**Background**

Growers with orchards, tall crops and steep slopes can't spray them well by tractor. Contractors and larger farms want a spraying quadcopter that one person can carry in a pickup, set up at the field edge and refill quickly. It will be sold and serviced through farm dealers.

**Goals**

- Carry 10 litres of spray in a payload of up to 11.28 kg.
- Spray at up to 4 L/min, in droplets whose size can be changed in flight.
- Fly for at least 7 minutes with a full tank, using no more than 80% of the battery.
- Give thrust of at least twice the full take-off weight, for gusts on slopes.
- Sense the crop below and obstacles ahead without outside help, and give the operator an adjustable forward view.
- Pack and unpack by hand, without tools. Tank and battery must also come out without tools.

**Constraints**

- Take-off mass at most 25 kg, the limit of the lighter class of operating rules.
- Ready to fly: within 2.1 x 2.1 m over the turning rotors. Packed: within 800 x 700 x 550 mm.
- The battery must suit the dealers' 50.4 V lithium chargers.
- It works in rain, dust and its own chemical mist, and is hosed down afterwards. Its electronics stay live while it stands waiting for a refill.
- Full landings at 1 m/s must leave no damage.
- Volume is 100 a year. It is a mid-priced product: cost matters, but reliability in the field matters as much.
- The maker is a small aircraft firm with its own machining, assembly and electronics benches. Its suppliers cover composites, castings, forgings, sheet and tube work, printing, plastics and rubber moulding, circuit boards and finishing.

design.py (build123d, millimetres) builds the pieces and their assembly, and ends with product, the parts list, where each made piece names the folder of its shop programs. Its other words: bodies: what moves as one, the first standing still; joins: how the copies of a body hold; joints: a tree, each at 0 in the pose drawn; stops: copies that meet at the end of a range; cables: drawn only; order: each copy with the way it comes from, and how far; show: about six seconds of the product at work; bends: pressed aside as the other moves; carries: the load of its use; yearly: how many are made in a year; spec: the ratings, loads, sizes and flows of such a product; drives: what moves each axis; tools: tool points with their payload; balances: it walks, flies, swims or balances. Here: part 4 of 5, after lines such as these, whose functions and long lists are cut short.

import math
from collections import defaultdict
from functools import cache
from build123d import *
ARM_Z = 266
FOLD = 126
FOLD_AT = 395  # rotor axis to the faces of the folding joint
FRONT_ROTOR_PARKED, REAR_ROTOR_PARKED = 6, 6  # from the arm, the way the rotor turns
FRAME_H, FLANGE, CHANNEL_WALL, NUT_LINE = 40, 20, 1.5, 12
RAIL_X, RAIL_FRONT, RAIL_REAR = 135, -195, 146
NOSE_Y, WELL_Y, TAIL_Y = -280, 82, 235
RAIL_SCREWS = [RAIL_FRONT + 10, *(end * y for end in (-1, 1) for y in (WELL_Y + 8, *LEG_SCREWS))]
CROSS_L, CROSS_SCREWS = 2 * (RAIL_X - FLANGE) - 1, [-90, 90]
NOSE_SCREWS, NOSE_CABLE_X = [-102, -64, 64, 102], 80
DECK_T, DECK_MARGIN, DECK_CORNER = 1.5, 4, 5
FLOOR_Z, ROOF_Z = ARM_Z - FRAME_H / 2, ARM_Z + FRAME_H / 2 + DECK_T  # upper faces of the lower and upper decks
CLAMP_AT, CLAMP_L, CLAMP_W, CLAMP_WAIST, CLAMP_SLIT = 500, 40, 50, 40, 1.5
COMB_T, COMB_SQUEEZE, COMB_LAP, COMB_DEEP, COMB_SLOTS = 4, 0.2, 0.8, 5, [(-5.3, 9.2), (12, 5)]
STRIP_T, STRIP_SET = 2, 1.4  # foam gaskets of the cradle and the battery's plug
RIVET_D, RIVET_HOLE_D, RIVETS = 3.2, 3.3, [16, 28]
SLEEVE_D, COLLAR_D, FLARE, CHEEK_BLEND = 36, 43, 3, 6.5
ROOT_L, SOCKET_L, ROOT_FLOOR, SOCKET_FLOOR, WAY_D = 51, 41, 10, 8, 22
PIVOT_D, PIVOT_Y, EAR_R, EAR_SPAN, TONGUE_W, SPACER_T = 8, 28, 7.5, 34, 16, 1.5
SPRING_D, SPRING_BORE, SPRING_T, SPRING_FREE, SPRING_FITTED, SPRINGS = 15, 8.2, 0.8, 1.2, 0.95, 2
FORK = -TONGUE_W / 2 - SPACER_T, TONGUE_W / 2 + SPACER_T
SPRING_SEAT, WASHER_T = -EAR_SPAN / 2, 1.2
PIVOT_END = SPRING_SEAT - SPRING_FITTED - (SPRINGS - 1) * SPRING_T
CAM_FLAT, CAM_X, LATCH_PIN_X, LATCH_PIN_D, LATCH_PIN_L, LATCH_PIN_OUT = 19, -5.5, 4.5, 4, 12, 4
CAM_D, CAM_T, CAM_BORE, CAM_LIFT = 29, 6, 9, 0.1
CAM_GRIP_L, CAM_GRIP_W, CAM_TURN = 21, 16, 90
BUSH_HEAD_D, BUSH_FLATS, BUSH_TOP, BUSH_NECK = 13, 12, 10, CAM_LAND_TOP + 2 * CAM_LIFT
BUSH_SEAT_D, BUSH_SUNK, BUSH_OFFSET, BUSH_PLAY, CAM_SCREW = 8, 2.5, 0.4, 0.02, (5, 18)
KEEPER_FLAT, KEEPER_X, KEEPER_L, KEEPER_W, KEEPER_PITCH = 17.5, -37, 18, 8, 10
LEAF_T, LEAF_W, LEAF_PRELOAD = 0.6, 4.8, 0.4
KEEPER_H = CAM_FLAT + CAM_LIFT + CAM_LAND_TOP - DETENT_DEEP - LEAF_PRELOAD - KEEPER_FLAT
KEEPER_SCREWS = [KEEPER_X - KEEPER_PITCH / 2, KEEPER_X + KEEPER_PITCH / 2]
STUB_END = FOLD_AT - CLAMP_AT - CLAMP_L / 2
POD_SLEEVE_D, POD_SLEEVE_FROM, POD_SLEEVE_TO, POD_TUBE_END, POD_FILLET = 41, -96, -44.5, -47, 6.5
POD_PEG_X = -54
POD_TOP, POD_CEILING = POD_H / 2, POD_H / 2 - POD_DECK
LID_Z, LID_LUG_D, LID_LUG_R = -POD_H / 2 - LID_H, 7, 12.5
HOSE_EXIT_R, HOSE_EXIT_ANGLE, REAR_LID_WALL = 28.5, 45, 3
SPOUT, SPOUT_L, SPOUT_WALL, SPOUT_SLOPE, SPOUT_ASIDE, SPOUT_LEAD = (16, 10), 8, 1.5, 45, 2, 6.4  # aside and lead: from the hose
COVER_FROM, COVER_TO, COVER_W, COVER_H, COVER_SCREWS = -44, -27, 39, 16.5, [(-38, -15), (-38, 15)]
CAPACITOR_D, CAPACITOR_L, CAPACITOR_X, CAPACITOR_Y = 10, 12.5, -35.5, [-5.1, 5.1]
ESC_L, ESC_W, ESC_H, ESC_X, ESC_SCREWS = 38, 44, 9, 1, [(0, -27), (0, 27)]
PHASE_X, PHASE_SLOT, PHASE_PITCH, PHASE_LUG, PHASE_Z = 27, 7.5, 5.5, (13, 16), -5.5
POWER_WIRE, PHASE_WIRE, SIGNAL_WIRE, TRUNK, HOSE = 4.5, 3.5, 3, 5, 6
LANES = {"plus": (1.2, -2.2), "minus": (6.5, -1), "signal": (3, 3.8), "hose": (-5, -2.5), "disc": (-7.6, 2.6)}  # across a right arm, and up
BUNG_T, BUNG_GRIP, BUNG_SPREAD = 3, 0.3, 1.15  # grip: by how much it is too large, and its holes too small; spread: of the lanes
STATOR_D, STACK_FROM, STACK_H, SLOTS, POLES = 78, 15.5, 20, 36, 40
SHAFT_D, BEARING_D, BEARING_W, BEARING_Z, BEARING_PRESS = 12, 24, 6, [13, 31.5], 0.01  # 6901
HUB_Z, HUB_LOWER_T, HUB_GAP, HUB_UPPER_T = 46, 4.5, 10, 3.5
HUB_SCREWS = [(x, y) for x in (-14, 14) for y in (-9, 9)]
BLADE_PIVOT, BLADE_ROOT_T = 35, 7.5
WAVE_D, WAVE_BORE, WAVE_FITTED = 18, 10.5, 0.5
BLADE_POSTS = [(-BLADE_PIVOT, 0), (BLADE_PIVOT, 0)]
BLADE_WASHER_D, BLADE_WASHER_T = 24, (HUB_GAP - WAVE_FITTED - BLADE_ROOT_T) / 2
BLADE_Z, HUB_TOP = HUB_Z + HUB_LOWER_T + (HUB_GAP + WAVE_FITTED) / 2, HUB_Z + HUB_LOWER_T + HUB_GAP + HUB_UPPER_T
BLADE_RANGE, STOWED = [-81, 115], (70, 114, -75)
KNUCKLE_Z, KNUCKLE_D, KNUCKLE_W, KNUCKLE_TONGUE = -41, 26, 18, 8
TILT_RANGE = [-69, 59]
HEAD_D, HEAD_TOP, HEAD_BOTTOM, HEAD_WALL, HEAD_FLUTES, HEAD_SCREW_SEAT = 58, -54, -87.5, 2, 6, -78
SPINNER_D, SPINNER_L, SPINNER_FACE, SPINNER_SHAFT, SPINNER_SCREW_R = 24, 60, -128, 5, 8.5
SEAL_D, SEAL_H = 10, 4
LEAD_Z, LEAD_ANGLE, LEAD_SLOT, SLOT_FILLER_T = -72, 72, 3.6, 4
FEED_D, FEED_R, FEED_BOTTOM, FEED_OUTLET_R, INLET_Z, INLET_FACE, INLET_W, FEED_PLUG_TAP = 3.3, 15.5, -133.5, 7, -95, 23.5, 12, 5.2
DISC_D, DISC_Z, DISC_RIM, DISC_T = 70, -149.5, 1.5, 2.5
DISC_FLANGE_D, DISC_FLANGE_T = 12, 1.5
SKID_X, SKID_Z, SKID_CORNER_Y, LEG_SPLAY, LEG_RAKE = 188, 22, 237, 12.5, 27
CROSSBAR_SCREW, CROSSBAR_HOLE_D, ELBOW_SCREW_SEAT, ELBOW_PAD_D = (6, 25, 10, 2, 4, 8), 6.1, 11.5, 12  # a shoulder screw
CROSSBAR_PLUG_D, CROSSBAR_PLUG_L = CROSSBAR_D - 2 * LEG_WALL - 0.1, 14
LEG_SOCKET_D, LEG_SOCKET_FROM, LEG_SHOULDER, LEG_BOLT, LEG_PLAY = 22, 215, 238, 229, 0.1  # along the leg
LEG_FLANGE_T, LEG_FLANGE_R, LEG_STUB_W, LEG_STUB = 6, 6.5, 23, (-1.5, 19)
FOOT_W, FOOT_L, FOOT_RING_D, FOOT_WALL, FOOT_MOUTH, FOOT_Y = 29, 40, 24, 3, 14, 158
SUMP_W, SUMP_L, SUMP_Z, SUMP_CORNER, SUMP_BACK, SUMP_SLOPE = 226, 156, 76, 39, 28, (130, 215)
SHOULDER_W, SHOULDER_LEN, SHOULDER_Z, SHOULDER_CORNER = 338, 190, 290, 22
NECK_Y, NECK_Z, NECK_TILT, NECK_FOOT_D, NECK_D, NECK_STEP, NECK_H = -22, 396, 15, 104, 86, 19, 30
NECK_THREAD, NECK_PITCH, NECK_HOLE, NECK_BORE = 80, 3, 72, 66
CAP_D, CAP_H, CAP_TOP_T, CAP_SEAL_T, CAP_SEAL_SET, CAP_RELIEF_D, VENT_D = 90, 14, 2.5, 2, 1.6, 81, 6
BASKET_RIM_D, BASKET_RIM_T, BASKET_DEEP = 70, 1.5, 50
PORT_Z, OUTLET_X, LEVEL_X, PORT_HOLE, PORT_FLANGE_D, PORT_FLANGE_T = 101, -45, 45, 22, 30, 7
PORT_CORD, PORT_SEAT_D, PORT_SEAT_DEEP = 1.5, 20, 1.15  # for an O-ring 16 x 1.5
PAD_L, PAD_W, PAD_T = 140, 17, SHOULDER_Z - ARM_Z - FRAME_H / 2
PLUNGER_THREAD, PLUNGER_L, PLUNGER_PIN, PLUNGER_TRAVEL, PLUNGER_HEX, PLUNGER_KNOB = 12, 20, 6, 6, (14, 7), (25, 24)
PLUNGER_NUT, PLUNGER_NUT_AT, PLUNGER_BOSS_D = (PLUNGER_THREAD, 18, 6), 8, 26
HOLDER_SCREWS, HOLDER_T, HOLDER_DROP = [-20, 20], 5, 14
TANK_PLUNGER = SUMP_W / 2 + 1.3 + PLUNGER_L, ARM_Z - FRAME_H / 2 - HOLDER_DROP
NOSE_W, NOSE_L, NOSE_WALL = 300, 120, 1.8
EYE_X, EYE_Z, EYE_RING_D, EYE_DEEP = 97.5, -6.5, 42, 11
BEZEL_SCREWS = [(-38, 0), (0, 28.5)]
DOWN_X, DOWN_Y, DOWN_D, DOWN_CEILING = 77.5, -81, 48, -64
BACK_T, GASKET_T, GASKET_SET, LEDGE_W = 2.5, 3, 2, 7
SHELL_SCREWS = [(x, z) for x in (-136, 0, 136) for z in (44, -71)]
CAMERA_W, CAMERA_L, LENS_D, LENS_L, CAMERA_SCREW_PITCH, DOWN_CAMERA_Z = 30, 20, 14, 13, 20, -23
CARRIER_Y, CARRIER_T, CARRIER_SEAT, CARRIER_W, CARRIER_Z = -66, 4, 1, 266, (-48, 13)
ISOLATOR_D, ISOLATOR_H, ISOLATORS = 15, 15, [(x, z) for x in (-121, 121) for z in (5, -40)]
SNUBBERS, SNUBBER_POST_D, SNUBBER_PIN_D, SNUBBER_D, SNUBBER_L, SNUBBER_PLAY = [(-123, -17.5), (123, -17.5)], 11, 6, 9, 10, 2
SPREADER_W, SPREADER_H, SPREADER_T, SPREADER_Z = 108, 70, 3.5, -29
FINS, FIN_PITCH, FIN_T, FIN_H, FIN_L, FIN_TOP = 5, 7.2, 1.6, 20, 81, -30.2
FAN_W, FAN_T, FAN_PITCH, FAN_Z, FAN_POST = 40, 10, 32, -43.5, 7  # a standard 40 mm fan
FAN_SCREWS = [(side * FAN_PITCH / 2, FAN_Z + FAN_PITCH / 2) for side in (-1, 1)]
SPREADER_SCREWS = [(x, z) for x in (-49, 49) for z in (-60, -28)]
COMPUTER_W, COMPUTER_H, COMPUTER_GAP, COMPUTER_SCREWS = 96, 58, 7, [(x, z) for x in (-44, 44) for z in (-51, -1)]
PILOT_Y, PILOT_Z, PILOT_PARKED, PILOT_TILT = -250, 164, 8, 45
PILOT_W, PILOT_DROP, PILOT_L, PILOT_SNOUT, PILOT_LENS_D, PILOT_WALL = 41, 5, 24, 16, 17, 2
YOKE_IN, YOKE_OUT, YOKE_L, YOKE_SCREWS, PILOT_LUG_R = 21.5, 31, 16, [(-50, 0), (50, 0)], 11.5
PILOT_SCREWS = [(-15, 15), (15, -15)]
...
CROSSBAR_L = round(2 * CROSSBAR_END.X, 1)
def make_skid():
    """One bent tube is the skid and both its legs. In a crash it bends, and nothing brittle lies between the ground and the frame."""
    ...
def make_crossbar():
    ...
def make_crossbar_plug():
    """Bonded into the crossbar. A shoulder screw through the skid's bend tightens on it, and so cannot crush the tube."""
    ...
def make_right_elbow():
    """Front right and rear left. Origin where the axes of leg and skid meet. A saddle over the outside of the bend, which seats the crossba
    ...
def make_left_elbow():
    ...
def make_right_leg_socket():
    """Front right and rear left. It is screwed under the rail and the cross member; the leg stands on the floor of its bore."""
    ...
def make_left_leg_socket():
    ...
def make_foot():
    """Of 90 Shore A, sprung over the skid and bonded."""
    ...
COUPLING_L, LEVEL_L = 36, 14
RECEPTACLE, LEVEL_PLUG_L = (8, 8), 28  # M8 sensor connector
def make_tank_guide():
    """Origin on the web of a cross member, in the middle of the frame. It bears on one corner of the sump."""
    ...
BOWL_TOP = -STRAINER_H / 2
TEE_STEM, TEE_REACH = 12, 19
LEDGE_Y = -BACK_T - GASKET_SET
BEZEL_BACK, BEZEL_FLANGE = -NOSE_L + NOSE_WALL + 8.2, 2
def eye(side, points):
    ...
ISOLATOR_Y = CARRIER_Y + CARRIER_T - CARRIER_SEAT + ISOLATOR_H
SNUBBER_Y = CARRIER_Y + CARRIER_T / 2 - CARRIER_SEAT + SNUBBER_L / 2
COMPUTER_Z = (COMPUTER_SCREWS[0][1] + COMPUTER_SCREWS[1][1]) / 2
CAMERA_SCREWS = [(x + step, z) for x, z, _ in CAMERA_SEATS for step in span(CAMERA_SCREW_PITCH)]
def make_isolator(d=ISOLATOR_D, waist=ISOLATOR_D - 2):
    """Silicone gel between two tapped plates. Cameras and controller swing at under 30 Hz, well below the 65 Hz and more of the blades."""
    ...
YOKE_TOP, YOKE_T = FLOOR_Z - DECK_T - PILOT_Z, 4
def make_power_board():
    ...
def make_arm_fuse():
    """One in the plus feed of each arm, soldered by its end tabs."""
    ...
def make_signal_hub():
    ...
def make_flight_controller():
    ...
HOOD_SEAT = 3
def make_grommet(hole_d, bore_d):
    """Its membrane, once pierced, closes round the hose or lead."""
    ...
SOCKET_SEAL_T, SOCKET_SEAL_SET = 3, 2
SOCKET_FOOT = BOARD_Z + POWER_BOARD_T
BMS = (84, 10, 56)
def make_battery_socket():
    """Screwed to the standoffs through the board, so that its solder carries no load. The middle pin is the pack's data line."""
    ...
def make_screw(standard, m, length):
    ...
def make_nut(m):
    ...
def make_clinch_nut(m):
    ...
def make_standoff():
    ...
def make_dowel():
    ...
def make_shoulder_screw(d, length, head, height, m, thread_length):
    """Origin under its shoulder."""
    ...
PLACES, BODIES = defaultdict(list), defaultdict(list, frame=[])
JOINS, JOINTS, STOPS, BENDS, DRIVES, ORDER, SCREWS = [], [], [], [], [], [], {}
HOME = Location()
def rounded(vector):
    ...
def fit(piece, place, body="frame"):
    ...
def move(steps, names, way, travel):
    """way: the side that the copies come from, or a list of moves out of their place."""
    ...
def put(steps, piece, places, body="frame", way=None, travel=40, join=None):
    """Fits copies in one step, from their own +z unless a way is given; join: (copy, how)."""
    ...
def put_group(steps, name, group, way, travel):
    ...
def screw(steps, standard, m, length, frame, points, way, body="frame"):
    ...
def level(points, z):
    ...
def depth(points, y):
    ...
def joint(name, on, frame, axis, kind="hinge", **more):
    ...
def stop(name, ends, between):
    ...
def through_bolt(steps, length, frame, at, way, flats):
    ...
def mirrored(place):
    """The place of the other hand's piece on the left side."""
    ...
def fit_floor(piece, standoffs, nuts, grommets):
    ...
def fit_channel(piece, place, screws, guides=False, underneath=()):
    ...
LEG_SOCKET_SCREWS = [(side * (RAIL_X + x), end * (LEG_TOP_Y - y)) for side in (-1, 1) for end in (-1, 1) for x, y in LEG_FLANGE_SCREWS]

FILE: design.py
def fit_frame():
    fit_floor("Front floor", shifted(HUB_BOARD_SCREWS, 0, HUB_BOARD_Y), {4: shifted(YOKE_SCREWS, 0, PILOT_Y)}, {"Lead grommet": [PILOT_HOLE, FAN_HOLE]})
    for side in (1, -1):
        fit_channel("Side rail", Pos(side * RAIL_X, 0, ARM_Z) * Rot(0, 90 - 90 * side, 0) * Rot(0, 0, 90), RAIL_SCREWS, underneath=HOLDER_SCREWS)
    fit_channel("Nose beam", Pos(0, NOSE_Y, ARM_Z), CROSS_SCREWS)
    fit_channel("Cross member", Pos(0, -WELL_Y, ARM_Z) * Rot(0, 0, 180), CROSS_SCREWS, True)
    screw(ORDER, "ISO7380", 4, 6, HOME, level([at for at in deck_screws(-1) if at not in LEG_SOCKET_SCREWS], FLOOR_Z - DECK_T), -Z)
    fit_floor("Rear floor", shifted(POWER_BOARD_SCREWS, 0, BATTERY_Y), {3: shifted(METER_FEET, *METER_AT), 4: shifted(PUMP_FEET, *PUMP_AT)},
              {"Grommet": HOSE_HOLES, "Lead grommet": LEAD_HOLES})
    ORDER[-1]["from"] = rounded(-Z)
    fit_channel("Cross member", Pos(0, WELL_Y, ARM_Z), CROSS_SCREWS, True)
    fit_channel("Cross member", Pos(0, TAIL_Y, ARM_Z) * Rot(0, 0, 180), CROSS_SCREWS)
    screw(ORDER, "ISO7380", 4, 6, HOME, level([at for at in deck_screws(1) if at not in LEG_SOCKET_SCREWS], FLOOR_Z - DECK_T), -Z)


def fit_landing_gear():
    gear, about = [], Rot(0, 0, 180)
    corners = {1: [("Right", ELBOW, LEG_SOCKET), ("Left", about * mirrored(ELBOW), about * mirrored(LEG_SOCKET))],
               -1: [("Left", mirrored(ELBOW), mirrored(LEG_SOCKET)), ("Right", about * ELBOW, about * LEG_SOCKET)]}
    for side, pair in corners.items():
        steps, middle = [], Pos(side * SKID_X, 0, SKID_Z)
        skid = put(steps, "Skid", middle * Rot(0, 0, 90 - 90 * side) * Rot(0, -LEG_SPLAY, 0))
        for end, (hand, elbow, socket) in zip((-1, 1), pair):
            put(steps, "Foot", middle * Pos(0, end * FOOT_Y, 0) * Rot(90, 0, 0), way=-Z, travel=25, join=(skid, "glue"))
            put(steps, f"{hand} elbow", elbow, way=direction(elbow, -BEND_CENTRE.normalized()))
            put(steps, f"{hand} leg socket", socket, way=direction(elbow, LEG_WAY))
            through_bolt(steps, 30, elbow, LEG_WAY * LEG_BOLT, -LEG_ACROSS, LEG_SOCKET_D)
        put_group(gear, f"side frame {side}", steps, X * side, 30)
        for end in (1, -1) if side > 0 else ():
            bar, place = [], Pos(0, end * CROSSBAR_END.Y, CROSSBAR_END.Z)
            tie = put(bar, "Crossbar", place)
            for x in (-1, 1):
                put(bar, "Crossbar plug", place * facing(X * (x * (CROSSBAR_L / 2 - CROSSBAR_PLUG_L)), X * x), travel=20, join=(tie, "glue"))
            put_group(gear, f"crossbar {end}", bar, -X, 20)
    for side in (-1, 1):
        put(gear, "Crossbar screw", [facing((side * CROSSBAR_END.X, end * CROSSBAR_END.Y, CROSSBAR_END.Z), X * side) for end in (-1, 1)])
    put_group(ORDER, "landing gear", gear, -Z, 40)
    screw(ORDER, "ISO4762", 4, 12, HOME, level(LEG_SOCKET_SCREWS, FLOOR_Z - DECK_T - LEG_FLANGE_T), -Z)


def fit_bays():
    put(ORDER, "Signal hub", Pos(0, HUB_BOARD_Y, BOARD_Z))
    screw(ORDER, "ISO7380", 3, 6, HOME, level(shifted(HUB_BOARD_SCREWS, 0, HUB_BOARD_Y), BOARD_Z + HUB_BOARD_T), Z)
    feet = shifted(CONTROLLER_FEET, 0, CONTROLLER_Y)
    put(ORDER, "Controller isolator", [Pos(x, y, FLOOR_Z) for x, y in feet])
    screw(ORDER, "ISO7380", 4, 6, HOME, level(feet, FLOOR_Z - DECK_T), -Z)
    put(ORDER, "Flight controller", Pos(0, CONTROLLER_Y, FLOOR_Z + ISOLATOR_H))
    screw(ORDER, "ISO7380", 4, 6, HOME, level(feet, FLOOR_Z + ISOLATOR_H + 2), Z)
    board = put(ORDER, "Power board", Pos(0, BATTERY_Y, BOARD_Z))
    put(ORDER, "Battery socket", Pos(0, BATTERY_Y, SOCKET_FOOT), join=(board, "solder"))
    put(ORDER, "Arm fuse", [Pos(x, y, SOCKET_FOOT) for x, y in shifted(ARM_FUSES, 0, BATTERY_Y)], join=(board, "solder"))
    screw(ORDER, "ISO7380", 3, 6, HOME, level(shifted(POWER_BOARD_CORNERS, 0, BATTERY_Y), SOCKET_FOOT), Z)
    screw(ORDER, "ISO7380", 3, 12, HOME, level(shifted(SOCKET_SCREWS, 0, BATTERY_Y), SOCKET_FOOT + SOCKET_EAR_T), Z)


def fit_fold(steps, name):
    """Stub, root, socket and tube of one arm, with pivot and latch."""
    hinge, arm, latch, (side, end, *_) = HINGE[name], f"{name} arm", f"{name} latch", ARMS[name]
    along, outward, bay = direction(hinge, X), direction(hinge, -Y), "Rear" if end > 0 else "Front"
    root = put(steps, "Hinge root", hinge)
    stub = put(steps, "Arm stub", hinge, way=-along, travel=45, join=(root, "glue"))
    put(steps, f"{bay} corner wall", Pos(0, 0, ARM_Z) * Rot(0, 90 - 90 * side, 0) * Pos(0, 0, -ARM_Z), way=-along, travel=50, join=(f"{bay} floor-1", "glue"))
    put(steps, "Arm clamp", CLAMP[name], way=-along, travel=45, join=(stub, "clamp"))
    screw(steps, "ISO4762", 4, 6, CLAMP[name], [(0, -CLAMP_WAIST / 2, 0)], -Y)
    socket = put(steps, "Arm socket", hinge, arm, along, 20)
    arm_tube = put(steps, "Arm tube", hinge, arm, along, 40, (socket, "glue"))
    for x, body, way, travel, bore in ((-FOLD_AT - ROOT_FLOOR, "frame", -along, -STUB_END, stub), (POD_TUBE_END, arm, along, 10, arm_tube)):  # the tube's end is sealed into the pod
        place = POD[name] * Plane((x - BUNG_T / 2, 0, 0), x_dir=Y * (side * end), z_dir=X * (side * end)).location * Pos(0, 0, -BUNG_T / 2)
        put(steps, f"{bay} arm bung", place, body, way, travel, (bore, "press"))
    put(steps, "Tube rivet", [hinge * facing((x, SLEEVE_D / 2, 0), Y) for x in RIVETS], arm, travel=10, join=(socket, "stake"))  # set wet, in the tube's epoxy
    pin = put(steps, "Latch pin", hinge * facing((LATCH_PIN_X, LATCH_PIN_L - LATCH_PIN_OUT - CAM_FLAT, 0), -Y), arm, travel=12, join=(socket, "glue"))
    spacer = put(steps, "Fold spacer", hinge * Pos(0, PIVOT_Y, FORK[0]), way=-outward, travel=20)
    put(steps, "Fold pivot", hinge * Pos(0, PIVOT_Y, 0))
    for k in range(SPRINGS):
        put(steps, "Disc spring", hinge * facing((0, PIVOT_Y, SPRING_SEAT - k * SPRING_T), -Z), travel=8)
    put(steps, "Shaft washer", hinge * facing((0, PIVOT_Y, PIVOT_END), -Z), travel=8)
    screw(steps, "ISO7380", 5, 8, hinge, [(0, PIVOT_Y, PIVOT_END - WASHER_T)], -Z)
    seat = hinge * Plane((CAM_X, -CAM_FLAT, 0), x_dir=-Z * side, z_dir=-Y).location
    cam = put(steps, "Latch cam" if side > 0 else "Left latch cam", seat * Pos(0, 0, CAM_LIFT), latch, travel=10)
    bush = hinge * Plane((CAM_X, -CAM_FLAT, BUSH_OFFSET), x_dir=-Z, z_dir=-Y).location  # in the middle of its range
    put(steps, "Cam bush", bush, travel=14)
    put(steps, "Cam screw", bush * Pos(0, 0, BUSH_TOP), travel=22)
    keeper = hinge * Plane((KEEPER_X, -KEEPER_FLAT, 0), x_dir=X, z_dir=-Y).location
    put(steps, "Leaf block", keeper, travel=10)
    leaf = put(steps, "Latch leaf", keeper * Pos(0, 0, KEEPER_H), travel=10)
    screw(steps, "ISO7380", 3, 12, hinge, [(x, -KEEPER_FLAT - KEEPER_H - LEAF_T, 0) for x in KEEPER_SCREWS], -Y)
    atomiser = f"rear {name.split()[1]} atomiser"  # tilted up, out of the way of the front arm's blades
    joint(latch, "frame", seat, Z * side, range=[0, CAM_TURN], holds_by=[leaf, cam])
    joint(arm, "frame", hinge * Pos(0, PIVOT_Y, 0), Z, range=[0, FOLD], after={latch: CAM_TURN, atomiser: TILT_RANGE[0], **stowed(name)}, holds_by=[spacer, socket])  # friction when folded; the latch locks it open
    stop(latch, [0, CAM_TURN], [cam, pin])
    stop(arm, [0, FOLD], [socket, root])
    BENDS.append([leaf, cam])
    return arm_tube


def parked(name):
    return ARMS[name][4] * (REAR_ROTOR_PARKED if ARMS[name][1] > 0 else FRONT_ROTOR_PARKED)


def stowed(name):
    """The hub across the arm, and both blades swung in along it."""
    hub, outer, inner = (ARMS[name][4] * angle for angle in STOWED)
    return {f"{name} rotor": hub - parked(name), f"{name} blade 1": outer, f"{name} blade 2": inner}


def fit_pod(steps, name):
    side, end = ARMS[name][:2]
    pod, arm, rotor, motor = POD[name], f"{name} arm", f"{name} rotor", []
    spun = pod * Rot(0, 0, parked(name))
    housing = put(steps, "Motor pod", pod, arm)
    put(steps, "Phase bung", pod * Pos(PHASE_X, 0, POD_TOP - BUNG_T), arm, travel=6, join=(housing, "press"))
    stator, windings = fit("Motor stator", pod, arm), fit("Motor windings", pod, arm)
    move(motor, [stator, windings], Z, 40)
    inner_rings = []
    for z, way in zip(BEARING_Z, (-Z, Z)):
        if z == BEARING_Z[1]:  # before the upper bearing shuts it in
            put(motor, "Bearing spacer", pod * Pos(0, 0, BEARING_Z[0] + BEARING_W), rotor, travel=25)
        rings = [fit("Bearing outer ring", pod * Pos(0, 0, z), arm), fit("Bearing inner ring", pod * Pos(0, 0, z), rotor)]
        move(motor, rings, way, 12)
        JOINS.append([rings[0], stator, "press"])
        inner_rings.append(rings[1])
    bell, magnets = fit("Motor bell", spun, rotor), fit("Motor magnets", spun, rotor)
    move(motor, [bell, magnets], Z, 40)
    JOINS.extend([ring, bell, "press"] for ring in inner_rings)
    put(motor, "Shaft washer", pod * facing((0, 0, BEARING_Z[0]), -Z), rotor, travel=8)
    screw(motor, "ISO7380", 5, 10, pod, [(0, 0, BEARING_Z[0] - WASHER_T)], -Z, rotor)
    put_group(steps, f"{name} motor", motor, Z, 20)
    screw(steps, "ISO10642", 4, 10, pod, level(MOTOR_SCREWS, POD_CEILING), -Z, arm)
    put(steps, "Motor controller", pod * Pos(0, 0, POD_CEILING), arm, -Z)
    screw(steps, "ISO7380", 3, 5, pod, level(ESC_SCREWS, POD_CEILING - 2), -Z, arm)
    cover = []
    lid = put(cover, "Front pod lid" if end < 0 else "Right pod lid" if side > 0 else "Left pod lid", pod, arm)
    shell = put(cover, "Capacitor cover", pod, arm, -Z, 25, (lid, "glue"))
    for y in CAPACITOR_Y:
        put(cover, "Bus capacitor", pod * Pos(CAPACITOR_X, y, CAPACITOR_Z), arm, travel=20, join=(shell, "glue"))
    put(cover, "Pod gasket", pod * Pos(0, 0, LID_TOP), arm, travel=5, join=(lid, "glue"))
    if end > 0:
        put(cover, "Spout bung", pod * spout(side) * Pos(0, 0, SPOUT_L - BUNG_T), arm, travel=10, join=(lid, "press"))
    put_group(steps, f"{name} lid", cover, -Z, 15)
    screw(steps, "ISO4762", 3, 10, pod, level(LID_SCREWS, LID_Z + 3), -Z, arm)
    screw(steps, "ISO4762", 3, 16, pod, level(COVER_SCREWS, COVER_SEAT), -Z, arm)
    joint(rotor, arm, pod, Z)
    DRIVES.append({"joint": rotor, "by": [stator, bell], "rated": 2.5, "peak": 5.5, "speed": 30240})  # 100 rpm/V at 50.4 V; 0.095 N m/A
    return housing


ATOMISER = {name: POD[name] * Rot(0, 0, ARMS[name][0] * HOSE_EXIT_ANGLE - 90) for name in ARMS if ARMS[name][1] > 0}

def fit_atomiser(name):
    place, arm, tilt, disc, steps = ATOMISER[name], f"{name} arm", f"{name} atomiser", f"{name} disc", []
    bracket = put(ORDER, "Atomiser bracket", place, arm, -Z, 15)
    screw(ORDER, "TAPPING", 2.9, 13, place, level(BRACKET_SCREWS, BRACKET_SEAT), -Z, arm)
    body = put(steps, "Atomiser body", place, tilt)
    screw(steps, "ISO4026", 4, 4, place, [(0, FEED_R, HEAD_BOTTOM)], Z, tilt)  # plugs the channel; set in thread sealant, and kept in by the head
    put(steps, "Drip valve", place * facing((0, INLET_FACE, INLET_Z), Y), tilt, travel=8)
    put(steps, "Shaft seal", place * Pos(0, 0, SPINNER_FACE - SEAL_H), tilt, travel=50, join=(body, "press"))
    motor = [fit("Atomiser motor", place * Pos(0, 0, SPINNER_FACE), tilt), fit("Atomiser rotor", place * Pos(0, 0, SPINNER_FACE), disc)]
    move(steps, motor, Z, 75)
    screw(steps, "ISO4762", 2.5, 12, place, level(SPINNER_SCREWS, SPINNER_SEAT), -Z, tilt)
    put(steps, "Disc flange", place * Pos(0, 0, DISC_Z + DISC_T), disc, -Z, 12)
    put(steps, "Atomiser disc", place * Pos(0, 0, DISC_Z), disc, -Z, 10)
    put(steps, "Disc flange", place * Pos(0, 0, DISC_Z) * Rot(180, 0, 0), disc, travel=8)
    put(steps, "Lock nut M3", place * facing((0, 0, DISC_Z - DISC_FLANGE_T), -Z), disc, travel=6)
    head = put(steps, "Atomiser head", place, tilt, travel=25)
    screw(steps, "ISO4762", 3, 16, place, level(BODY_LUGS, HEAD_SCREW_SEAT), Z, tilt)
    put(steps, "Slot filler", place * LEAD_PLANE.offset(-SLOT_FILLER_T / 2).location, tilt, direction(place, LEAD_PLANE.x_dir), 20, (head, "glue"))
    put_group(ORDER, tilt, steps, -Z, 30)
    screw(ORDER, "ISO7380", 4, 25, place, [(0, -KNUCKLE_W / 2, KNUCKLE_Z)], -Y, arm)
    put(ORDER, "Lock nut M4", place * facing((0, KNUCKLE_W / 2, KNUCKLE_Z), Y), arm, travel=9)
    joint(tilt, arm, place * Pos(0, 0, KNUCKLE_Z), Y * ARMS[name][0], range=TILT_RANGE, holds_by=[bracket, head])
    stop(tilt, TILT_RANGE[:1], [head, bracket])
    stop(tilt, TILT_RANGE[1:], [head, f"Capacitor cover-{list(ARMS).index(name) + 1}"])
    joint(disc, tilt, place * Pos(0, 0, DISC_Z), Z)
    DRIVES.append({"joint": disc, "by": motor, "rated": 0.07, "peak": 0.1, "speed": 72000})  # 2.5 L/min off the rim takes 0.064 N m


def fit_propeller(name):
    hub, rotor, sense, steps = POD[name] * Rot(0, 0, parked(name)), f"{name} rotor", ARMS[name][4], []
    lower = put(steps, "Lower hub", hub * Pos(0, 0, HUB_Z), rotor)
    pivots = [hub * Rot(0, 0, turn) * Pos(BLADE_PIVOT, 0, BLADE_Z) for turn in (0, 180)]
    under = -BLADE_ROOT_T / 2 - BLADE_WASHER_T
    put(steps, "Wave washer", [pivot * Pos(0, 0, under - WAVE_FITTED) for pivot in pivots], rotor, travel=15)
    put(steps, "Blade washer", [pivot * Pos(0, 0, under) for pivot in pivots], rotor, travel=15)
    blades = [put(steps, "Anticlockwise blade" if sense > 0 else "Clockwise blade", pivot, f"{name} blade {k}", travel=35) for k, pivot in enumerate(pivots, 1)]
    washers = put(steps, "Blade washer", [pivot * Pos(0, 0, BLADE_ROOT_T / 2) for pivot in pivots], rotor, travel=15)
    put(steps, "Upper hub", hub * Pos(0, 0, HUB_TOP - HUB_UPPER_T), rotor, travel=15)
    screw(steps, "ISO10642", 5, 10, hub, level(BLADE_POSTS, HUB_TOP), Z, rotor)
    put_group(ORDER, f"{name} propeller", steps, Z, 30)
    screw(ORDER, "ISO10642", 4, 25, hub, level(HUB_SCREWS, HUB_TOP), Z, rotor)
    for k, (pivot, blade, washer) in enumerate(zip(pivots, blades, washers), 1):
        joint(f"{name} blade {k}", rotor, pivot, Z, range=sorted(sense * end for end in BLADE_RANGE), holds_by=[washer, blade])
        stop(f"{name} blade {k}", [sense * BLADE_RANGE[0]], [blade, f"Motor bell-{list(ARMS).index(name) + 1}"])
        stop(f"{name} blade {k}", [sense * BLADE_RANGE[1]], [blade, lower])


RAILS = (1, "Side rail-1"), (-1, "Side rail-2")


def fit_arms():
    for name in ARMS:
        steps, pod = [], []
        arm_tube = fit_fold(steps, name)
        JOINS.append([fit_pod(pod, name), arm_tube, "clamp"])
        put_group(steps, f"{name} pod", pod, direction(POD[name], X), 55)
        screw(steps, "ISO4026", 4, 6, POD[name], [(POD_PEG_X, 0, -POD_SLEEVE_D / 2)], -Z, f"{name} arm")  # pegs the pod upright in the tube's hole
        screw(steps, "ISO4762", 3, 16, POD[name], level(POD_CLAMP_SCREWS, POD_SCREW_SEAT), Z, f"{name} arm")
        put_group(ORDER, f"{name} arm", steps, Z, 50)
    for side, rail in RAILS:
        for end in (-1, 1):
            comb = Plane((side * (RAIL_X - CHANNEL_WALL), end * (WELL_Y - COMB_T / 2) - side * COMB_T / 2, ARM_Z), x_dir=-X * side, z_dir=Y * side).location
            put(ORDER, "Cable comb", comb, way=[Y * (-46 * end), X * (-25 * side)], join=(rail, "glue"))
    roofs = {-1: ("Front roof", HOOD_SCREWS + shifted(GNSS_SCREWS, 0, GNSS_Y) + shifted(RADIO_SCREWS, 0, RADIO_Y)), 1: ("Rear roof", shifted(CRADLE_SCREWS, 0, BATTERY_Y))}
    for end, (piece, nuts) in roofs.items():
        steps = []
        roof = put(steps, piece, Pos(0, 0, ROOF_Z - DECK_T))
        put(steps, "Clinch nut M3", [facing((x, y, ROOF_Z - DECK_T), -Z) for x, y in nuts], travel=5, join=(roof, "press"))
        put_group(ORDER, piece.lower(), steps, Z, 30)
        screw(ORDER, "ISO7380", 4, 6, HOME, level(deck_screws(end), ROOF_Z), Z)
        screw(ORDER, "ISO4762", 4, 50, HOME, level(clamp_bolts(end), ROOF_Z), Z)
        put(ORDER, "Lock nut M4", [facing((x, y, FLOOR_Z - DECK_T), -Z) for x, y in clamp_bolts(end)], travel=9)


def in_nose(y, x=0, z=0):
    """The place of a flat piece that stands upright in the nose, its z toward the front."""
    return NOSE * Plane((x, y, z), x_dir=X, z_dir=-Y).location


def fit_nose():
    back, carrier, shell = [], [], []
    spreader, plate = in_nose(-BACK_T), -BACK_T - SPREADER_T
    cover = put(back, "Nose back", NOSE)
    put(back, "Cable gland", in_nose(-BACK_T, NOSE_CABLE_X), travel=70)
    put(back, "Gland nut", NOSE * facing(X * NOSE_CABLE_X, Y), travel=10)
    sink = put(back, "Heat spreader", spreader, travel=70, join=(cover, "glue"))  # bedded in sealant, as the bezels are
    screw(back, "ISO7380", 3, 6, NOSE, depth(SPREADER_SCREWS, 0), Y)
    put(back, "Fan", NOSE * Plane((0, FIN_H - BACK_T, FAN_Z), x_dir=X, z_dir=Y).location, travel=15)
    screw(back, "ISO7380", 3, 16, NOSE, depth(FAN_SCREWS, FIN_H - BACK_T + FAN_T), Y)
    put(back, "Snubber", [in_nose(SNUBBER_Y, x, z) for x, z in SNUBBERS], travel=15, join=(cover, "glue"))
    put(back, "Thermal pad", in_nose(plate), join=(sink, "glue"))
    put(back, "Vision computer", in_nose(plate), travel=50)
    screw(back, "ISO4762", 3, 12, NOSE, depth(COMPUTER_SCREWS, plate - COMPUTER_GAP - 1.6), -Y)
    put(back, "Isolator", [in_nose(ISOLATOR_Y, x, z) for x, z in ISOLATORS])
    screw(back, "ISO7380", 4, 6, NOSE, depth(ISOLATORS, ISOLATOR_Y + 2.5), Y)
    put_group(ORDER, "nose back", back, -Y, 30)
    screw(ORDER, "ISO7380", 4, 8, NOSE, [(x, -BACK_T, 0) for x in NOSE_SCREWS], -Y)
    put(carrier, "Camera carrier", in_nose(ISOLATOR_Y - ISOLATOR_H))
    put(carrier, "Stereo camera", [in_nose(CARRIER_Y, side * EYE_X, EYE_Z) for side in (-1, 1)])
    put(carrier, "Stereo camera", [NOSE * Pos(side * DOWN_X, DOWN_Y, DOWN_CAMERA_Z) * Rot(0, 180, 0) for side in (-1, 1)], way=-Y)
    screw(carrier, "ISO4762", 3, 8, NOSE, depth(CAMERA_SCREWS, ISOLATOR_Y - ISOLATOR_H), Y)
    put_group(ORDER, "cameras", carrier, -Y, 30)
    screw(ORDER, "ISO7380", 4, 8, NOSE, depth(ISOLATORS, ISOLATOR_Y - ISOLATOR_H - CARRIER_T), -Y)
    skin = put(shell, "Nose shell", NOSE)
    put(shell, "Insert M3", [NOSE * facing(at, Y) for at in depth(SHELL_SCREWS, LEDGE_Y)], travel=12, join=(skin, "press"))
    for side, hand in ((-1, "Left"), (1, "Right")):
        well, lens, hood, bezel = NOSE * Pos(side * DOWN_X, DOWN_Y, DOWN_CEILING), NOSE * Pos(side * EYE_X, -NOSE_L, EYE_Z), [], []
        cup = put(hood, "Downward hood", well, join=(skin, "glue"))
        put(hood, "Window", well * Pos(0, 0, 1.5), travel=8, join=(cup, "glue"))
        put_group(shell, f"{hand} downward window", hood, [Z * 22, Y * 120], 0)
        frame = put(bezel, f"{hand} bezel", lens, join=(skin, "glue"))
        put(bezel, "Window", lens * facing((0, EYE_DEEP + 1.5, 0), Y), travel=8, join=(frame, "glue"))
        put_group(shell, f"{hand} forward window", bezel, Y, 125)
        screw(shell, "TAPPING", 2.9, 9.5, NOSE, depth(eye(side, BEZEL_SCREWS), BEZEL_BACK + BEZEL_FLANGE), Y)
    put(shell, "Nose gasket", in_nose(LEDGE_Y + GASKET_T), way=Y, travel=10)
    put_group(ORDER, "nose shell", shell, -Y, 110)
    screw(ORDER, "ISO7380", 3, 10, NOSE, depth(SHELL_SCREWS, 0), Y)


PILOT = Pos(0, PILOT_Y, PILOT_Z) * Rot(PILOT_PARKED, 0, 0)


def fit_pilot_camera():
    steps, body = [], "pilot camera"
    yoke = put(ORDER, "Camera yoke", Pos(0, PILOT_Y, PILOT_Z), way=-Z)
    screw(ORDER, "ISO4762", 4, 8, HOME, level(shifted(YOKE_SCREWS, 0, PILOT_Y), FLOOR_Z - DECK_T - YOKE_T), -Z)
    housing = put(steps, "Pilot housing", PILOT, body)
    for side in (-1, 1):
        put(steps, "Insert M4", PILOT * facing(X * (side * YOKE_IN), X * side), body, travel=10, join=(housing, "press"))
    put(steps, "Pilot camera", PILOT, body, direction(PILOT, Y), 50, (housing, "glue"))  # sealant round the lens, and under the back
    back = put(steps, "Pilot back", PILOT, body, direction(PILOT, Y), 20, (housing, "glue"))
    put(steps, "Pilot bung", PILOT * facing((0, PILOT_L / 2 + PILOT_WALL - BUNG_T, -PILOT_DROP), Y), body, travel=10, join=(back, "press"))
    screw(steps, "TAPPING", 2.9, 9.5, PILOT, depth(shifted(PILOT_SCREWS, 0, -PILOT_DROP), PILOT_L / 2 + PILOT_WALL), Y, body)
    put_group(ORDER, body, steps, -Z, 40)
    knob = put(ORDER, "Clamp knob", PILOT * facing(-X * YOKE_OUT, -X), body, travel=18)
    put(ORDER, "Wing screw", PILOT * Plane(X * YOKE_OUT, x_dir=Z, z_dir=X).location, body, travel=18)
    ends = [-PILOT_PARKED, PILOT_TILT - PILOT_PARKED]
    joint(body, "frame", PILOT, X, range=ends, holds_by=[knob, yoke])
    stop(body, ends, [housing, yoke])


def fit_hood():
    for piece, y, screws in (("Satellite receiver", GNSS_Y, GNSS_SCREWS), ("Radio", RADIO_Y, RADIO_SCREWS)):
        put(ORDER, piece, Pos(0, y, ROOF_Z))
        screw(ORDER, "ISO7380", 3, 6, HOME, level(shifted(screws, 0, y), ROOF_Z + 2), Z)
    way = [Z * 10, Y * 2, Z * 35]  # the rim comes down behind the head of the nose's upper screw, and goes forward under it
    put(ORDER, "Hood gasket", Pos(0, 0, ROOF_Z), way=way, join=("Front roof-1", "glue"))
    steps = []
    put(steps, "Avionics hood", Pos(0, 0, ROOF_Z))
    put(steps, "Safety switch", Pos(*SWITCH_AT, ROOF_Z + HOOD_H), travel=25)
    put(steps, "Switch nut", facing((*SWITCH_AT, ROOF_Z + HOOD_H - HOOD_WALL), -Z), travel=30)
    put_group(ORDER, "hood", steps, way, 0)
    screw(ORDER, "ISO4762", 3, 8, HOME, level(HOOD_SCREWS, ROOF_Z + HOOD_SEAT), Z)


PUMP, METER = Pos(*PUMP_AT, FLOOR_Z - DECK_T), Pos(*METER_AT, FLOOR_Z - DECK_T)


def plunger_nuts(steps, at, y):
    put(steps, "Plunger nut", [facing((side * (at[0] - PLUNGER_NUT_AT), y, at[1]), -X * side) for side in (-1, 1)], way=Z, travel=30)


def fit_plungers(unit, at, y):
    """One on each side; gives the settings that free the unit."""
    free = {}
    for side, hand in ((-1, "left"), (1, "right")):
        place, name = facing((side * at[0], y, at[1]), X * side), f"{hand} {unit} plunger"
        pair = [fit("Plunger body", place), fit("Plunger pin", place, name)]
        move(ORDER, pair, X * side, 30)
        joint(name, "frame", place, Z, "slide", range=[0, PLUNGER_TRAVEL], holds_by=pair)
        stop(name, [0, PLUNGER_TRAVEL], pair)
        free[name] = PLUNGER_TRAVEL
    return free


def fit_spray_system():
    pump = [fit("Pump", PUMP), fit("Pump rotor", PUMP, "pump shaft")]
    unit, inlet = [], PUMP * Pos(-PUMP_PORT[0], PUMP_PORT[1], -PUMP_DROP)
    move(unit, pump, Z, 30)
    put(unit, "Strainer", inlet, way=-X, travel=12)
    put_group(ORDER, "pump", unit, -Z, 30)
    bowl = inlet * Pos(STRAINER_X, 0, BOWL_TOP)
    move(ORDER, [fit(piece, bowl, "strainer bowl") for piece in ("Strainer bowl", "Strainer screen")], -Z, 15)
    joint("strainer bowl", "frame", bowl, -Z, "screw", pitch=BOWL_PITCH, range=[0, 360 * BOWL_THREAD_L / BOWL_PITCH], comes_out=True)
    screw(ORDER, "ISO4762", 4, 8, PUMP, level(PUMP_FEET, -4), -Z)
    joint("pump shaft", "frame", PUMP * Pos(0, 0, -PUMP_DROP), Y)
    DRIVES.append({"joint": "pump shaft", "by": pump, "rated": 0.15, "peak": 0.3, "speed": 18000})
    put(ORDER, "Flow meter", METER, way=-Z, travel=30)
    screw(ORDER, "ISO4762", 3, 8, METER, level(METER_FEET, -3), -Z)
    put(ORDER, "Hose tee", METER * Plane((0, METER_L / 2, -METER_DROP), x_dir=X, z_dir=Y).location, travel=10)
    cradle, holders, tank, cap = [], [], [], []
    put(ORDER, "Socket seal", Pos(0, BATTERY_Y, ROOF_Z - SOCKET_SEAL_SET))
    tray = put(cradle, "Battery cradle", Pos(0, BATTERY_Y, ROOF_Z))
    put(cradle, "Cradle gasket", Pos(0, BATTERY_Y, ROOF_Z + STRIP_SET - STRIP_T), way=-Z, travel=5, join=(tray, "glue"))
    plunger_nuts(cradle, BATTERY_PLUNGER, BATTERY_Y)
    put_group(ORDER, "cradle", cradle, Z, 35)
    screw(ORDER, "ISO10642", 3, 8, HOME, level(shifted(CRADLE_SCREWS, 0, BATTERY_Y), BATTERY_Z), Z)
    for side, rail in RAILS:
        put(ORDER, "Tank pad", Pos(side * (RAIL_X - FLANGE / 2 + 1), 0, SHOULDER_Z - PAD_T), travel=10, join=(rail, "glue"))
    put(holders, "Plunger holder", [HOME, Rot(0, 0, 180)])
    plunger_nuts(holders, TANK_PLUNGER, 0)
    put_group(ORDER, "plunger holders", holders, -Z, 20)
    screw(ORDER, "ISO4762", 4, 10, HOME, [(side * (RAIL_X - NUT_LINE), y, ARM_Z - FRAME_H / 2 - HOLDER_T) for side in (-1, 1) for y in HOLDER_SCREWS], -Z)
    shell = put(tank, "Tank", HOME, "tank")
    ports = [Plane((x, SUMP_BACK, PORT_Z), x_dir=-X, z_dir=Y).location for x in (OUTLET_X, LEVEL_X)]
    put(tank, "Port boss", ports, "tank", travel=10, join=(shell, "weld"))
    outlet, gauge = (port * Pos(0, 0, PORT_FLANGE_T) for port in ports)
    put(tank, "Port seal", [port * Pos(0, 0, -PORT_SEAT_DEEP / 2) for port in (outlet, gauge)], "tank", travel=5)
    coupling = put(tank, "Outlet coupling", outlet, "tank", travel=15)
    tank.append({"put": [dip := fit("Dip tube", outlet, "tank")], "in_place": "threaded"})
    JOINS.append([dip, coupling, "press"])
    put(tank, "Level switch", gauge, "tank", travel=25)  # it warns with 0.45 L left
    put(tank, "Filler neck", NECK * Pos(0, 0, NECK_STEP), "tank", travel=10, join=(shell, "weld"))
    put(tank, "Filler basket", NECK * Pos(0, 0, NECK_H), "tank", travel=BASKET_DEEP + 5)
    lid = NECK * Pos(0, 0, NECK_H + CAP_SEAL_SET)
    top = put(cap, "Tank cap", lid, "tank cap")
    put(cap, "Vent valve", lid, "tank cap", -direction(lid, Z), 20, (top, "press"))  # its stem is pulled through and holds by a bead
    put(cap, "Cap seal", lid * Pos(0, 0, -CAP_SEAL_T), "tank cap", -direction(lid, Z), 15)
    put_group(tank, "cap", cap, direction(lid, Z), 15)
    put_group(ORDER, "tank", tank, Z, 250)
    joint("tank", "frame", Pos(0, 0, SHOULDER_Z), Z, "slide", range=[0, 240], comes_out=True, holds_by="hand", after=fit_plungers("tank", TANK_PLUNGER, 0))
    put(ORDER, "Level plug", gauge * Pos(0, 0, LEVEL_L), "level plug", travel=12)
    joint("level plug", "frame", gauge, Z, "slide", range=[0, 12], loose=True)
    joint("tank cap", "tank", lid, Z, "screw", pitch=NECK_PITCH, range=[0, 1440], comes_out=True)


def fit_battery():
    steps, base, body = [], Pos(0, BATTERY_Y, BATTERY_Z), "battery"
    case = put(steps, "Battery case", base, body)
    posts = [base * Pos(x, 0, PLINTH_H) for x in PLUG_SCREWS]
    put(steps, "Plug insert", posts, body, travel=100, join=(case, "press"))
    put(steps, "Plug gasket", base * Pos(0, 0, PLINTH_H), body, travel=100, join=(case, "glue"))
    put(steps, "Battery plug", base * Pos(0, 0, PLUG_SEAT), body, travel=100)
    put(steps, "Shoulder screw", posts, body, travel=100)
    cells = put(steps, "Cell block", [base * Pos(0, y, CASE_WALL) for y in (-CELL_Y, CELL_Y)], body, travel=100, join=(case, "glue"))
    put(steps, "Battery monitor", base * Pos(0, CELL_Y - (CELLS[1] + BMS[1]) / 2, BMS_Z), body, travel=70, join=(cells[1], "glue"))
    for y, block in zip((-CELL_Y, CELL_Y), cells):
        put(steps, "Cell pad", base * Pos(0, y, CASE_WALL + CELLS[2]), body, travel=10, join=(block, "glue"))
    for side, block in zip((-1, 1), cells):
        pad = Plane((0, side * (CELL_Y + CELLS[1] / 2), CASE_WALL + CELLS[2] / 2), x_dir=X, z_dir=Y * side).location
        put(steps, "Swelling pad", base * pad, body, Z, 100, (block, "glue"))
    put(steps, "Battery lid", base * Pos(0, 0, BATTERY[2]), body, travel=10)
    screw(steps, "TAPPING", 2.9, 13, base, [(x, 0, BATTERY[2] + BATTERY_LID_T) for x in BATTERY_LID_SCREWS], Z, body)
    put_group(ORDER, body, steps, Z, 50)
    joint(body, "frame", base, Z, "slide", range=[0, 60], comes_out=True, holds_by="hand", after=fit_plungers(body, BATTERY_PLUNGER, BATTERY_Y))


fit_frame()
fit_landing_gear()
fit_bays()
fit_arms()
fit_nose()
fit_pilot_camera()
fit_hood()
for rear_arm in ATOMISER:
    fit_atomiser(rear_arm)
fit_spray_system()
for each_arm in ARMS:
    fit_propeller(each_arm)
fit_battery()


def placed(part, piece):
    return [place * part for place in PLACES[piece]]


def screws(piece):
    return placed(make_screw(*SCREWS[piece]), piece)


# ---------------------------------------------------------------- cables and hoses

RED, DARK_WIRE, GREY_WIRE, HOSE_FINISH = "red rubber", "black rubber", "dark grey rubber", "#23262b plastic"
STUB_MOUTH, ESC_FACE = -CLAMP_AT - CLAMP_L / 2, ESC_X - ESC_L / 2
SLACK_FROM, SLACK_R, SLACK_STEP, SLACK_STEPS, SLACK_TURN = 35 - FOLD_AT, 11, 13, 23, 55  # turn: degrees at each step
PLUG_Z, LOOM_Z, TRUNK_Z, RAIL_LANE = ARM_Z + COMB_SLOTS[0][0], 273, 279, RAIL_X - CHANNEL_WALL - COMB_DEEP / 2
# Rails
#   42 V, 50.4 V full, 75 A in loaded hover, 230 A peak: battery, through the blade connector, five 0.5 milliohm shunts and a 100 A fuse for each arm on the power board
#   42 V, three 5 A fuses: power board, one for the pump and one for each atomiser, on 10 A plugs and 20 AWG cores; their speed lines leave through 4.7 kilohm, behind a 5.6 V clamp
#   42 V, 1 A fuse: power board, by its own core of the supply trunk, for the flight controller's converter alone
#   42 V, 3 A fuse: power board, for the 12 V converter alone
#   12 V, 2.1 A of 3 A: converter on the power board, by the supply trunk to the signal hub, where computer, radio, pilot camera and fan have a fuse each
#   5 V, 1.5 A: converter on the signal hub, for the flight controller, with the 12 V behind a diode as its reserve; 5 V, 0.1 A: regulator on the power board, for the sensors at the rear
# Consumers
#   rotor motors, 58 A peak each: three phases from the controller in the pod, fed by two 12 AWG leads and an XT60 plug; its throttle lead comes from the hub or the power board
#   atomiser motors, 2.6 A each and 3.7 A peak, and pump, 1.3 A and 2.6 A peak: drivers built in; one lead each with supply and speed signal from the power board
#   flow meter and level switch, 5 V: one lead each to the power board, then by the signal trunk, with battery voltage and current, to the flight controller
#   flight controller, 5 V: one lead to the hub, and a second with the radio's control line and the battery's data line; the satellite receiver plugs into it
#   battery monitor: it reports cell voltages and heat by the connector's middle pin, and never cuts the supply in flight
#   vision computer, its fan, radio and pilot camera, 12 V: one lead each to the hub; the four stereo cameras plug into the computer
# Stop: the arming switch enables the hub's buffer. Open, it cuts all seven speed signals and every drive stops; lifting the battery out isolates everything.
# No axis has a brake or an encoder. The fan runs whenever the battery is in.
CABLES = []


def cable(d, finish, **corners):
    """corners: the points on each body in turn. Every corner is rounded to a little over three diameters."""
    points = [(body, Vector(at)) for body, run in corners.items() for at in run]
    ways = [(b - a).normalized() for (_, a), (_, b) in zip(points, points[1:])]
    through = [(*points[0], ways[0])]
    for (body, at), before, after in zip(points[1:], ways, ways[1:]):
        lead = 3.05 * d * math.tan(math.radians(before.get_angle(after)) / 2)
        through += [(body, at - before * lead, before), (body, at + after * lead, after)] if lead > 0.5 else [(body, at, after)]
    through.append((*points[-1], ways[-1]))
    CABLES.append({"d": d, "finish": finish, "through": [[body, [round(v, 2) for v in at], rounded(way)] for body, at, way in through]})


def on_hub(socket, z=BOARD_Z + HUB_BOARD_T):
    return Vector(HUB_SOCKETS[socket][0], HUB_BOARD_Y + HUB_SOCKETS[socket][1], z)


def on_power(socket, z=BOARD_Z + POWER_BOARD_T):
    return Vector(POWER_SOCKETS[socket][0], BATTERY_Y + POWER_SOCKETS[socket][1], z)

def wire_arm(name):
    side, end = ARMS[name][:2]
    pod, arm, hand = POD[name], f"{name} arm", side * end

    def lane(which, x, z=None):
        return point(pod, x, hand * BUNG_SPREAD * LANES[which][0], BUNG_SPREAD * LANES[which][1] if z is None else z)

    def through_arm(which, d, finish, inside, outside, **tilting):
        """In the tube the leads lie loosely along the wall, wound one way and then back so that they pull straight. They pay out what folding takes."""
        coil, (y, z) = [], LANES[which]
        in_bung, bearing = BUNG_SPREAD * math.hypot(y, z), math.degrees(math.atan2(z, y))
        for k in range(SLACK_STEPS + 1):
            from_end = min(k, SLACK_STEPS - k)
            radius = in_bung + (SLACK_R - in_bung) * min(1, from_end / 2)
            coil.append(in_pod(SLACK_FROM + k * SLACK_STEP, *polar(radius, bearing + SLACK_TURN * from_end)))
        cable(d, finish, frame=[*inside, lane(which, STUB_MOUTH + 12), lane(which, -FOLD_AT - ROOT_FLOOR)], **{arm: [*coil, lane(which, POD_TUBE_END + 8), *outside]}, **tilting)

    def in_pod(x, y, z):
        return point(pod, x, hand * y, z)

    for which, finish, pole in (("plus", RED, -1), ("minus", DARK_WIRE, 1)):
        socket = on_power(name, PLUG_Z) + Y * (pole * ARM_SOCKET_PITCH / 2)
        if end > 0:
            lead = [socket, (side * (69 + pole), socket.Y, PLUG_Z)]
        else:
            z = PLUG_Z + pole * (COMB_SLOTS[0][1] - POWER_WIRE) / 2
            lead = [socket, (side * RAIL_LANE, socket.Y, z), (side * RAIL_LANE, -112, z), (side * (62 + 3 * pole), -160, z), lane(which, STUB_MOUTH - 38, z - ARM_Z)]
        through_arm(which, POWER_WIRE, finish, lead, [lane(which, ESC_FACE, 1)])
    socket = on_power if end > 0 else on_hub
    through_arm("signal", SIGNAL_WIRE, GREY_WIRE, [socket(f"{name} signal"), socket(f"{name} signal", LOOM_Z), lane("signal", STUB_MOUTH - 30, 6)], [lane("signal", ESC_FACE, 5)])
    for y in (-PHASE_PITCH, 0, PHASE_PITCH):
        cable(PHASE_WIRE, DARK_WIRE, **{arm: [in_pod(PHASE_LUG[1], y, PHASE_Z), in_pod(PHASE_X, y, PHASE_Z), in_pod(PHASE_X, y, STACK_FROM - 2.5)]})
    for pole, finish in ((-1, RED), (1, DARK_WIRE)):
        x, (far, near), top = CAPACITOR_X + 2.5 * pole, CAPACITOR_Y, CAPACITOR_Z + CAPACITOR_L
        cable(1.6, finish, **{arm: [in_pod(x, far, top + 0.7), in_pod(x, near, top + 0.7)]})
        cable(1.6, finish, **{arm: [in_pod(x, near + pole, top), in_pod(CAPACITOR_X + 4, near + 2.5 * pole, -7), in_pod(ESC_FACE, near + 9 + 2.5 * pole, 0)]})
    if end > 0:
        head, (x, y), z = ATOMISER[name], HOSE_HOLES[1], FLOOR_Z - DECK_T - METER_DROP
        tee = METER_AT[1] + METER_L / 2 + TEE_STEM

        def in_spout(aside, z):
            return point(head, side * aside, HOSE_EXIT_R + (SPOUT_Z - z) * cos(SPOUT_SLOPE) / sin(SPOUT_SLOPE), z)
        through_arm("hose", HOSE, HOSE_FINISH, [(METER_AT[0] + side * 8, tee, z), (side * 88, tee, z), (side * x, y, z), (side * x, y, ARM_Z - 2)],
                    [in_pod(-22, -6, -6), point(head, 0, -8.5, -6), in_spout(0, -6), in_spout(0, -22)],
                    **{f"{name} atomiser": [in_spout(0, -54.5), point(head, 0, 68, INLET_Z), point(head, 0, INLET_FACE + 9, INLET_Z)]})
        through_arm("disc", SIGNAL_WIRE, DARK_WIRE, [on_power(f"{name} disc"), on_power(f"{name} disc", TRUNK_Z), lane("disc", STUB_MOUTH - 22, 9)],
                    [in_pod(-25, -11, -5), point(head, side * 5, -10.5, -9.3), in_spout(SPOUT_LEAD, -9.3), in_spout(SPOUT_LEAD, -27)],
                    **{f"{name} atomiser": [point(head, *polar(radius, LEAD_ANGLE), height) for radius, height in ((43, -56), (43, LEAD_Z), (SPINNER_D / 2, LEAD_Z))]})


def wire_front_bay():
    for side, socket in ((1, "supply"), (-1, "signals")):
        x, y, z = side * RAIL_LANE, WELL_Y + 22, ARM_Z + COMB_SLOTS[1][0]
        cable(TRUNK, GREY_WIRE, frame=[on_power(socket), on_power(socket, TRUNK_Z), (side * 50, y, TRUNK_Z), (x, y, z), (x, -112, z), (side * 76, -172, TRUNK_Z),
                                       on_hub(socket, TRUNK_Z), on_hub(socket)])
    for socket, d, x in (("controller", 4, 0), ("link", SIGNAL_WIRE, LINK_PORT_X)):
        port, plug = CONTROLLER_Y - CONTROLLER[1] / 2, on_hub(socket, BOARD_Z + HUB_BOARD_T + 2.5)
        cable(d, GREY_WIRE, frame=[plug, plug + Y * 11, (x, port - 7, FLOOR_Z + ISOLATOR_H + 7), (x, port, FLOOR_Z + ISOLATOR_H + 7)])
    x, y, over = GNSS_PORT[0], CONTROLLER_Y + GNSS_PORT[1], ROOF_Z + 21
    cable(SIGNAL_WIRE, DARK_WIRE, frame=[(x, y, FLOOR_Z + ISOLATOR_H + CONTROLLER[2]), (x, y, over), (x, RADIO_Y - 18, over), (x - 2, GNSS_Y + 17, ROOF_Z + 9)])
    cable(SIGNAL_WIRE, RED, frame=[(*SWITCH_AT, ROOF_Z + HOOD_H - 20), (*SWITCH_AT, LOOM_Z - 1), on_hub("arming", LOOM_Z - 1), on_hub("arming")])
    y, z = RADIO_Y + 10, ROOF_Z + 9
    cable(SIGNAL_WIRE, DARK_WIRE, frame=[(-RADIO[0] / 2, y, z), (-56, y - 6, z), (-58, y - 14, TRUNK_Z - 2), on_hub("radio", TRUNK_Z - 2), on_hub("radio")])
    board = NOSE_Y - BACK_T - SPREADER_T - COMPUTER_GAP - 1.6
    row = ARM_Z + COMPUTER_Z
    cable(4, GREY_WIRE, frame=[on_hub("computer"), on_hub("computer", LOOM_Z), (NOSE_CABLE_X, NOSE_Y + 30, ARM_Z), (NOSE_CABLE_X, board - 30, ARM_Z), (0, board - 30, row + 22), (0, board - 8, row + 22)])
    for side in (-1, 1):
        eye_z, down_z, y = ARM_Z + EYE_Z, ARM_Z + DOWN_CAMERA_Z - CAMERA_L / 2, NOSE_Y + CARRIER_Y - CAMERA_L / 2
        cable(2, DARK_WIRE, frame=[(side * 33, board - 5, row + 8), (side * 33, board - 20, row + 8), (side * 68, board - 40, eye_z), (side * 68, y, eye_z), (side * (EYE_X - CAMERA_W / 2), y, eye_z)])
        cable(2, DARK_WIRE, frame=[(side * 33, board - 5, row - 10), (side * 33, NOSE_Y + DOWN_Y, down_z), (side * (DOWN_X - CAMERA_W / 2), NOSE_Y + DOWN_Y, down_z)])
    (x, y), z = FAN_HOLE, ARM_Z + FAN_Z - 12
    cable(2.5, DARK_WIRE, frame=[(-18, NOSE_Y - BACK_T + FIN_H + FAN_T, z), (-18, y - 12, z), (x, y, z), (x, y, LOOM_Z - 2), on_hub("fan", LOOM_Z - 2), on_hub("fan")])
    x, y = PILOT_HOLE
    cable(PILOT_LEAD, DARK_WIRE, **{"pilot camera": [point(PILOT, 0, 0, -PILOT_DROP), point(PILOT, 0, 20, -PILOT_DROP)]},
          frame=[(0, y + 12, PILOT_Z + 2), (0, y + 12, PILOT_Z + 46), (x, y, PILOT_Z + 52), (x, y, LOOM_Z + 3), on_hub("pilot camera", LOOM_Z + 3), on_hub("pilot camera")])


def wire_spray_system():
    """The suction hose is undone at its quick coupling and the level lead at its plug; both stay when the tank is lifted out."""
    (x, y), z, meter = PUMP_AT, FLOOR_Z - DECK_T - PUMP_DROP, FLOOR_Z - DECK_T - METER_DROP
    head, boss_face = y + PUMP_PORT[1], SUMP_BACK + PORT_FLANGE_T
    strainer, loop = x - PUMP_PORT[0] + STRAINER_X, head + STRAINER_INLET + 38
    cable(12, HOSE_FINISH, frame=[(OUTLET_X, boss_face + COUPLING_L - 14, PORT_Z), (OUTLET_X, 110, PORT_Z), (strainer, loop, 130), (strainer, loop, z), (strainer, head + STRAINER_INLET - 12, z)])
    cable(8, HOSE_FINISH, frame=[(x + PUMP_PORT[0] - 12, head, z), (METER_AT[0], head, z), (METER_AT[0], head + 32, meter), (METER_AT[0], METER_AT[1] - 10, meter)])
    cable(SIGNAL_WIRE, DARK_WIRE, frame=[(x - 23, PUMP_HOLE[1], z), (*PUMP_HOLE, z), (*PUMP_HOLE, LOOM_Z), on_power("pump", LOOM_Z), on_power("pump")])
    cable(SIGNAL_WIRE, DARK_WIRE, frame=[(METER_AT[0] + 11, METER_AT[1] - 7, meter + 6), (METER_HOLE[0], METER_AT[1] - 24, meter + 6), (*METER_HOLE, meter + 6), (*METER_HOLE, LOOM_Z - 3),
                                         on_power("meter", LOOM_Z - 3), on_power("meter")])
    cable(SIGNAL_WIRE, DARK_WIRE, **{"level plug": [(LEVEL_X, boss_face + LEVEL_L + LEVEL_PLUG_L + reach, PORT_Z) for reach in (0, 20)]},
          frame=[(*LEVEL_HOLE, 195), (*LEVEL_HOLE, LOOM_Z + 1), on_power("level", LOOM_Z + 1), on_power("level")])


def wire_battery():
    face, top = CELL_Y - CELLS[1] / 2, PLUG_SEAT + PLUG[2]
    for d, finish, *ends in ((6, RED, (-32, 3 - face, 60), (BLADES[0], 3 - face, top)), (6, DARK_WIRE, (BLADES[1], 4, BMS_Z), (BLADES[1], 4, top)),
                             (6, DARK_WIRE, (32, face - 3, 24), (32, face - 3, BMS_Z)), (6, RED, (-33, -face, 27), (-33, face, 27)), (3, GREY_WIRE, (10, -face, 75), (10, face - BMS[1], 75)),
                             (2, GREY_WIRE, (0, 4, BMS_Z), (0, 4, top))):
        cable(d, finish, battery=[Vector(0, BATTERY_Y, BATTERY_Z) + Vector(at) for at in ends])


for each_arm in ARMS:
    wire_arm(each_arm)
wire_front_bay()
wire_spray_system()
wire_battery()


if __name__ == "__main__":
    assembly = Compound(children=[
        *placed(make_front_floor(), "Front floor"),  # Front floor
        *placed(make_standoff(), "Clinch standoff"),  # Clinch standoff
        *placed(make_clinch_nut(4), "Clinch nut M4"),  # Clinch nut M4
        *placed(make_grommet(*HOSE_GROMMET), "Grommet"),  # Grommet
        *placed(make_grommet(*LEAD_GROMMET), "Lead grommet"),  # Lead grommet
        *placed(make_side_rail(), "Side rail"),  # Side rail
        *placed(make_cable_comb(), "Cable comb"),  # Cable comb
        *placed(make_nose_beam(), "Nose beam"),  # Nose beam
        *placed(make_cross_member(), "Cross member"),  # Cross member
        *placed(make_tank_guide(), "Tank guide"),  # Tank guide
        *placed(make_rear_floor(), "Rear floor"),  # Rear floor
        *placed(make_clinch_nut(3), "Clinch nut M3"),  # Clinch nut M3
        *placed(make_skid(), "Skid"),  # Skid
        *placed(make_foot(), "Foot"),  # Foot
        *placed(make_right_elbow(), "Right elbow"),  # Right elbow
        *placed(make_nut(3), "Lock nut M3"),  # Lock nut M3
        *placed(make_right_leg_socket(), "Right leg socket"),  # Right leg socket
        *placed(make_left_elbow(), "Left elbow"),  # Left elbow
        *placed(make_left_leg_socket(), "Left leg socket"),  # Left leg socket
        *placed(make_crossbar(), "Crossbar"),  # Crossbar
        *placed(make_crossbar_plug(), "Crossbar plug"),  # Crossbar plug
        *placed(make_shoulder_screw(*CROSSBAR_SCREW), "Crossbar screw"),  # Crossbar screw
        *placed(make_signal_hub(), "Signal hub"),  # Signal hub
        *placed(make_isolator(), "Isolator"),  # Isolator
        *placed(make_isolator(*CONTROLLER_ISOLATOR), "Controller isolator"),  # Controller isolator
        *placed(make_flight_controller(), "Flight controller"),  # Flight controller
        *placed(make_power_board(), "Power board"),  # Power board
        *placed(make_arm_fuse(), "Arm fuse"),  # Arm fuse
        *placed(make_battery_socket(), "Battery socket"),  # Battery socket
        *placed(make_hinge_root(), "Hinge root"),  # Hinge root
        *placed(make_arm_stub(), "Arm stub"),  # Arm stub
        *placed(make_arm_clamp(), "Arm clamp"),  # Arm clamp
        *placed(make_front_corner_wall(), "Front corner wall"),  # Front corner wall
        *placed(make_rear_corner_wall(), "Rear corner wall"),  # Rear corner wall
        *placed(make_arm_socket(), "Arm socket"),  # Arm socket
        *placed(make_dowel(), "Latch pin"),  # Latch pin
        *placed(make_fold_spacer(), "Fold spacer"),  # Fold spacer
        *placed(make_disc_spring(), "Disc spring"),  # Disc spring
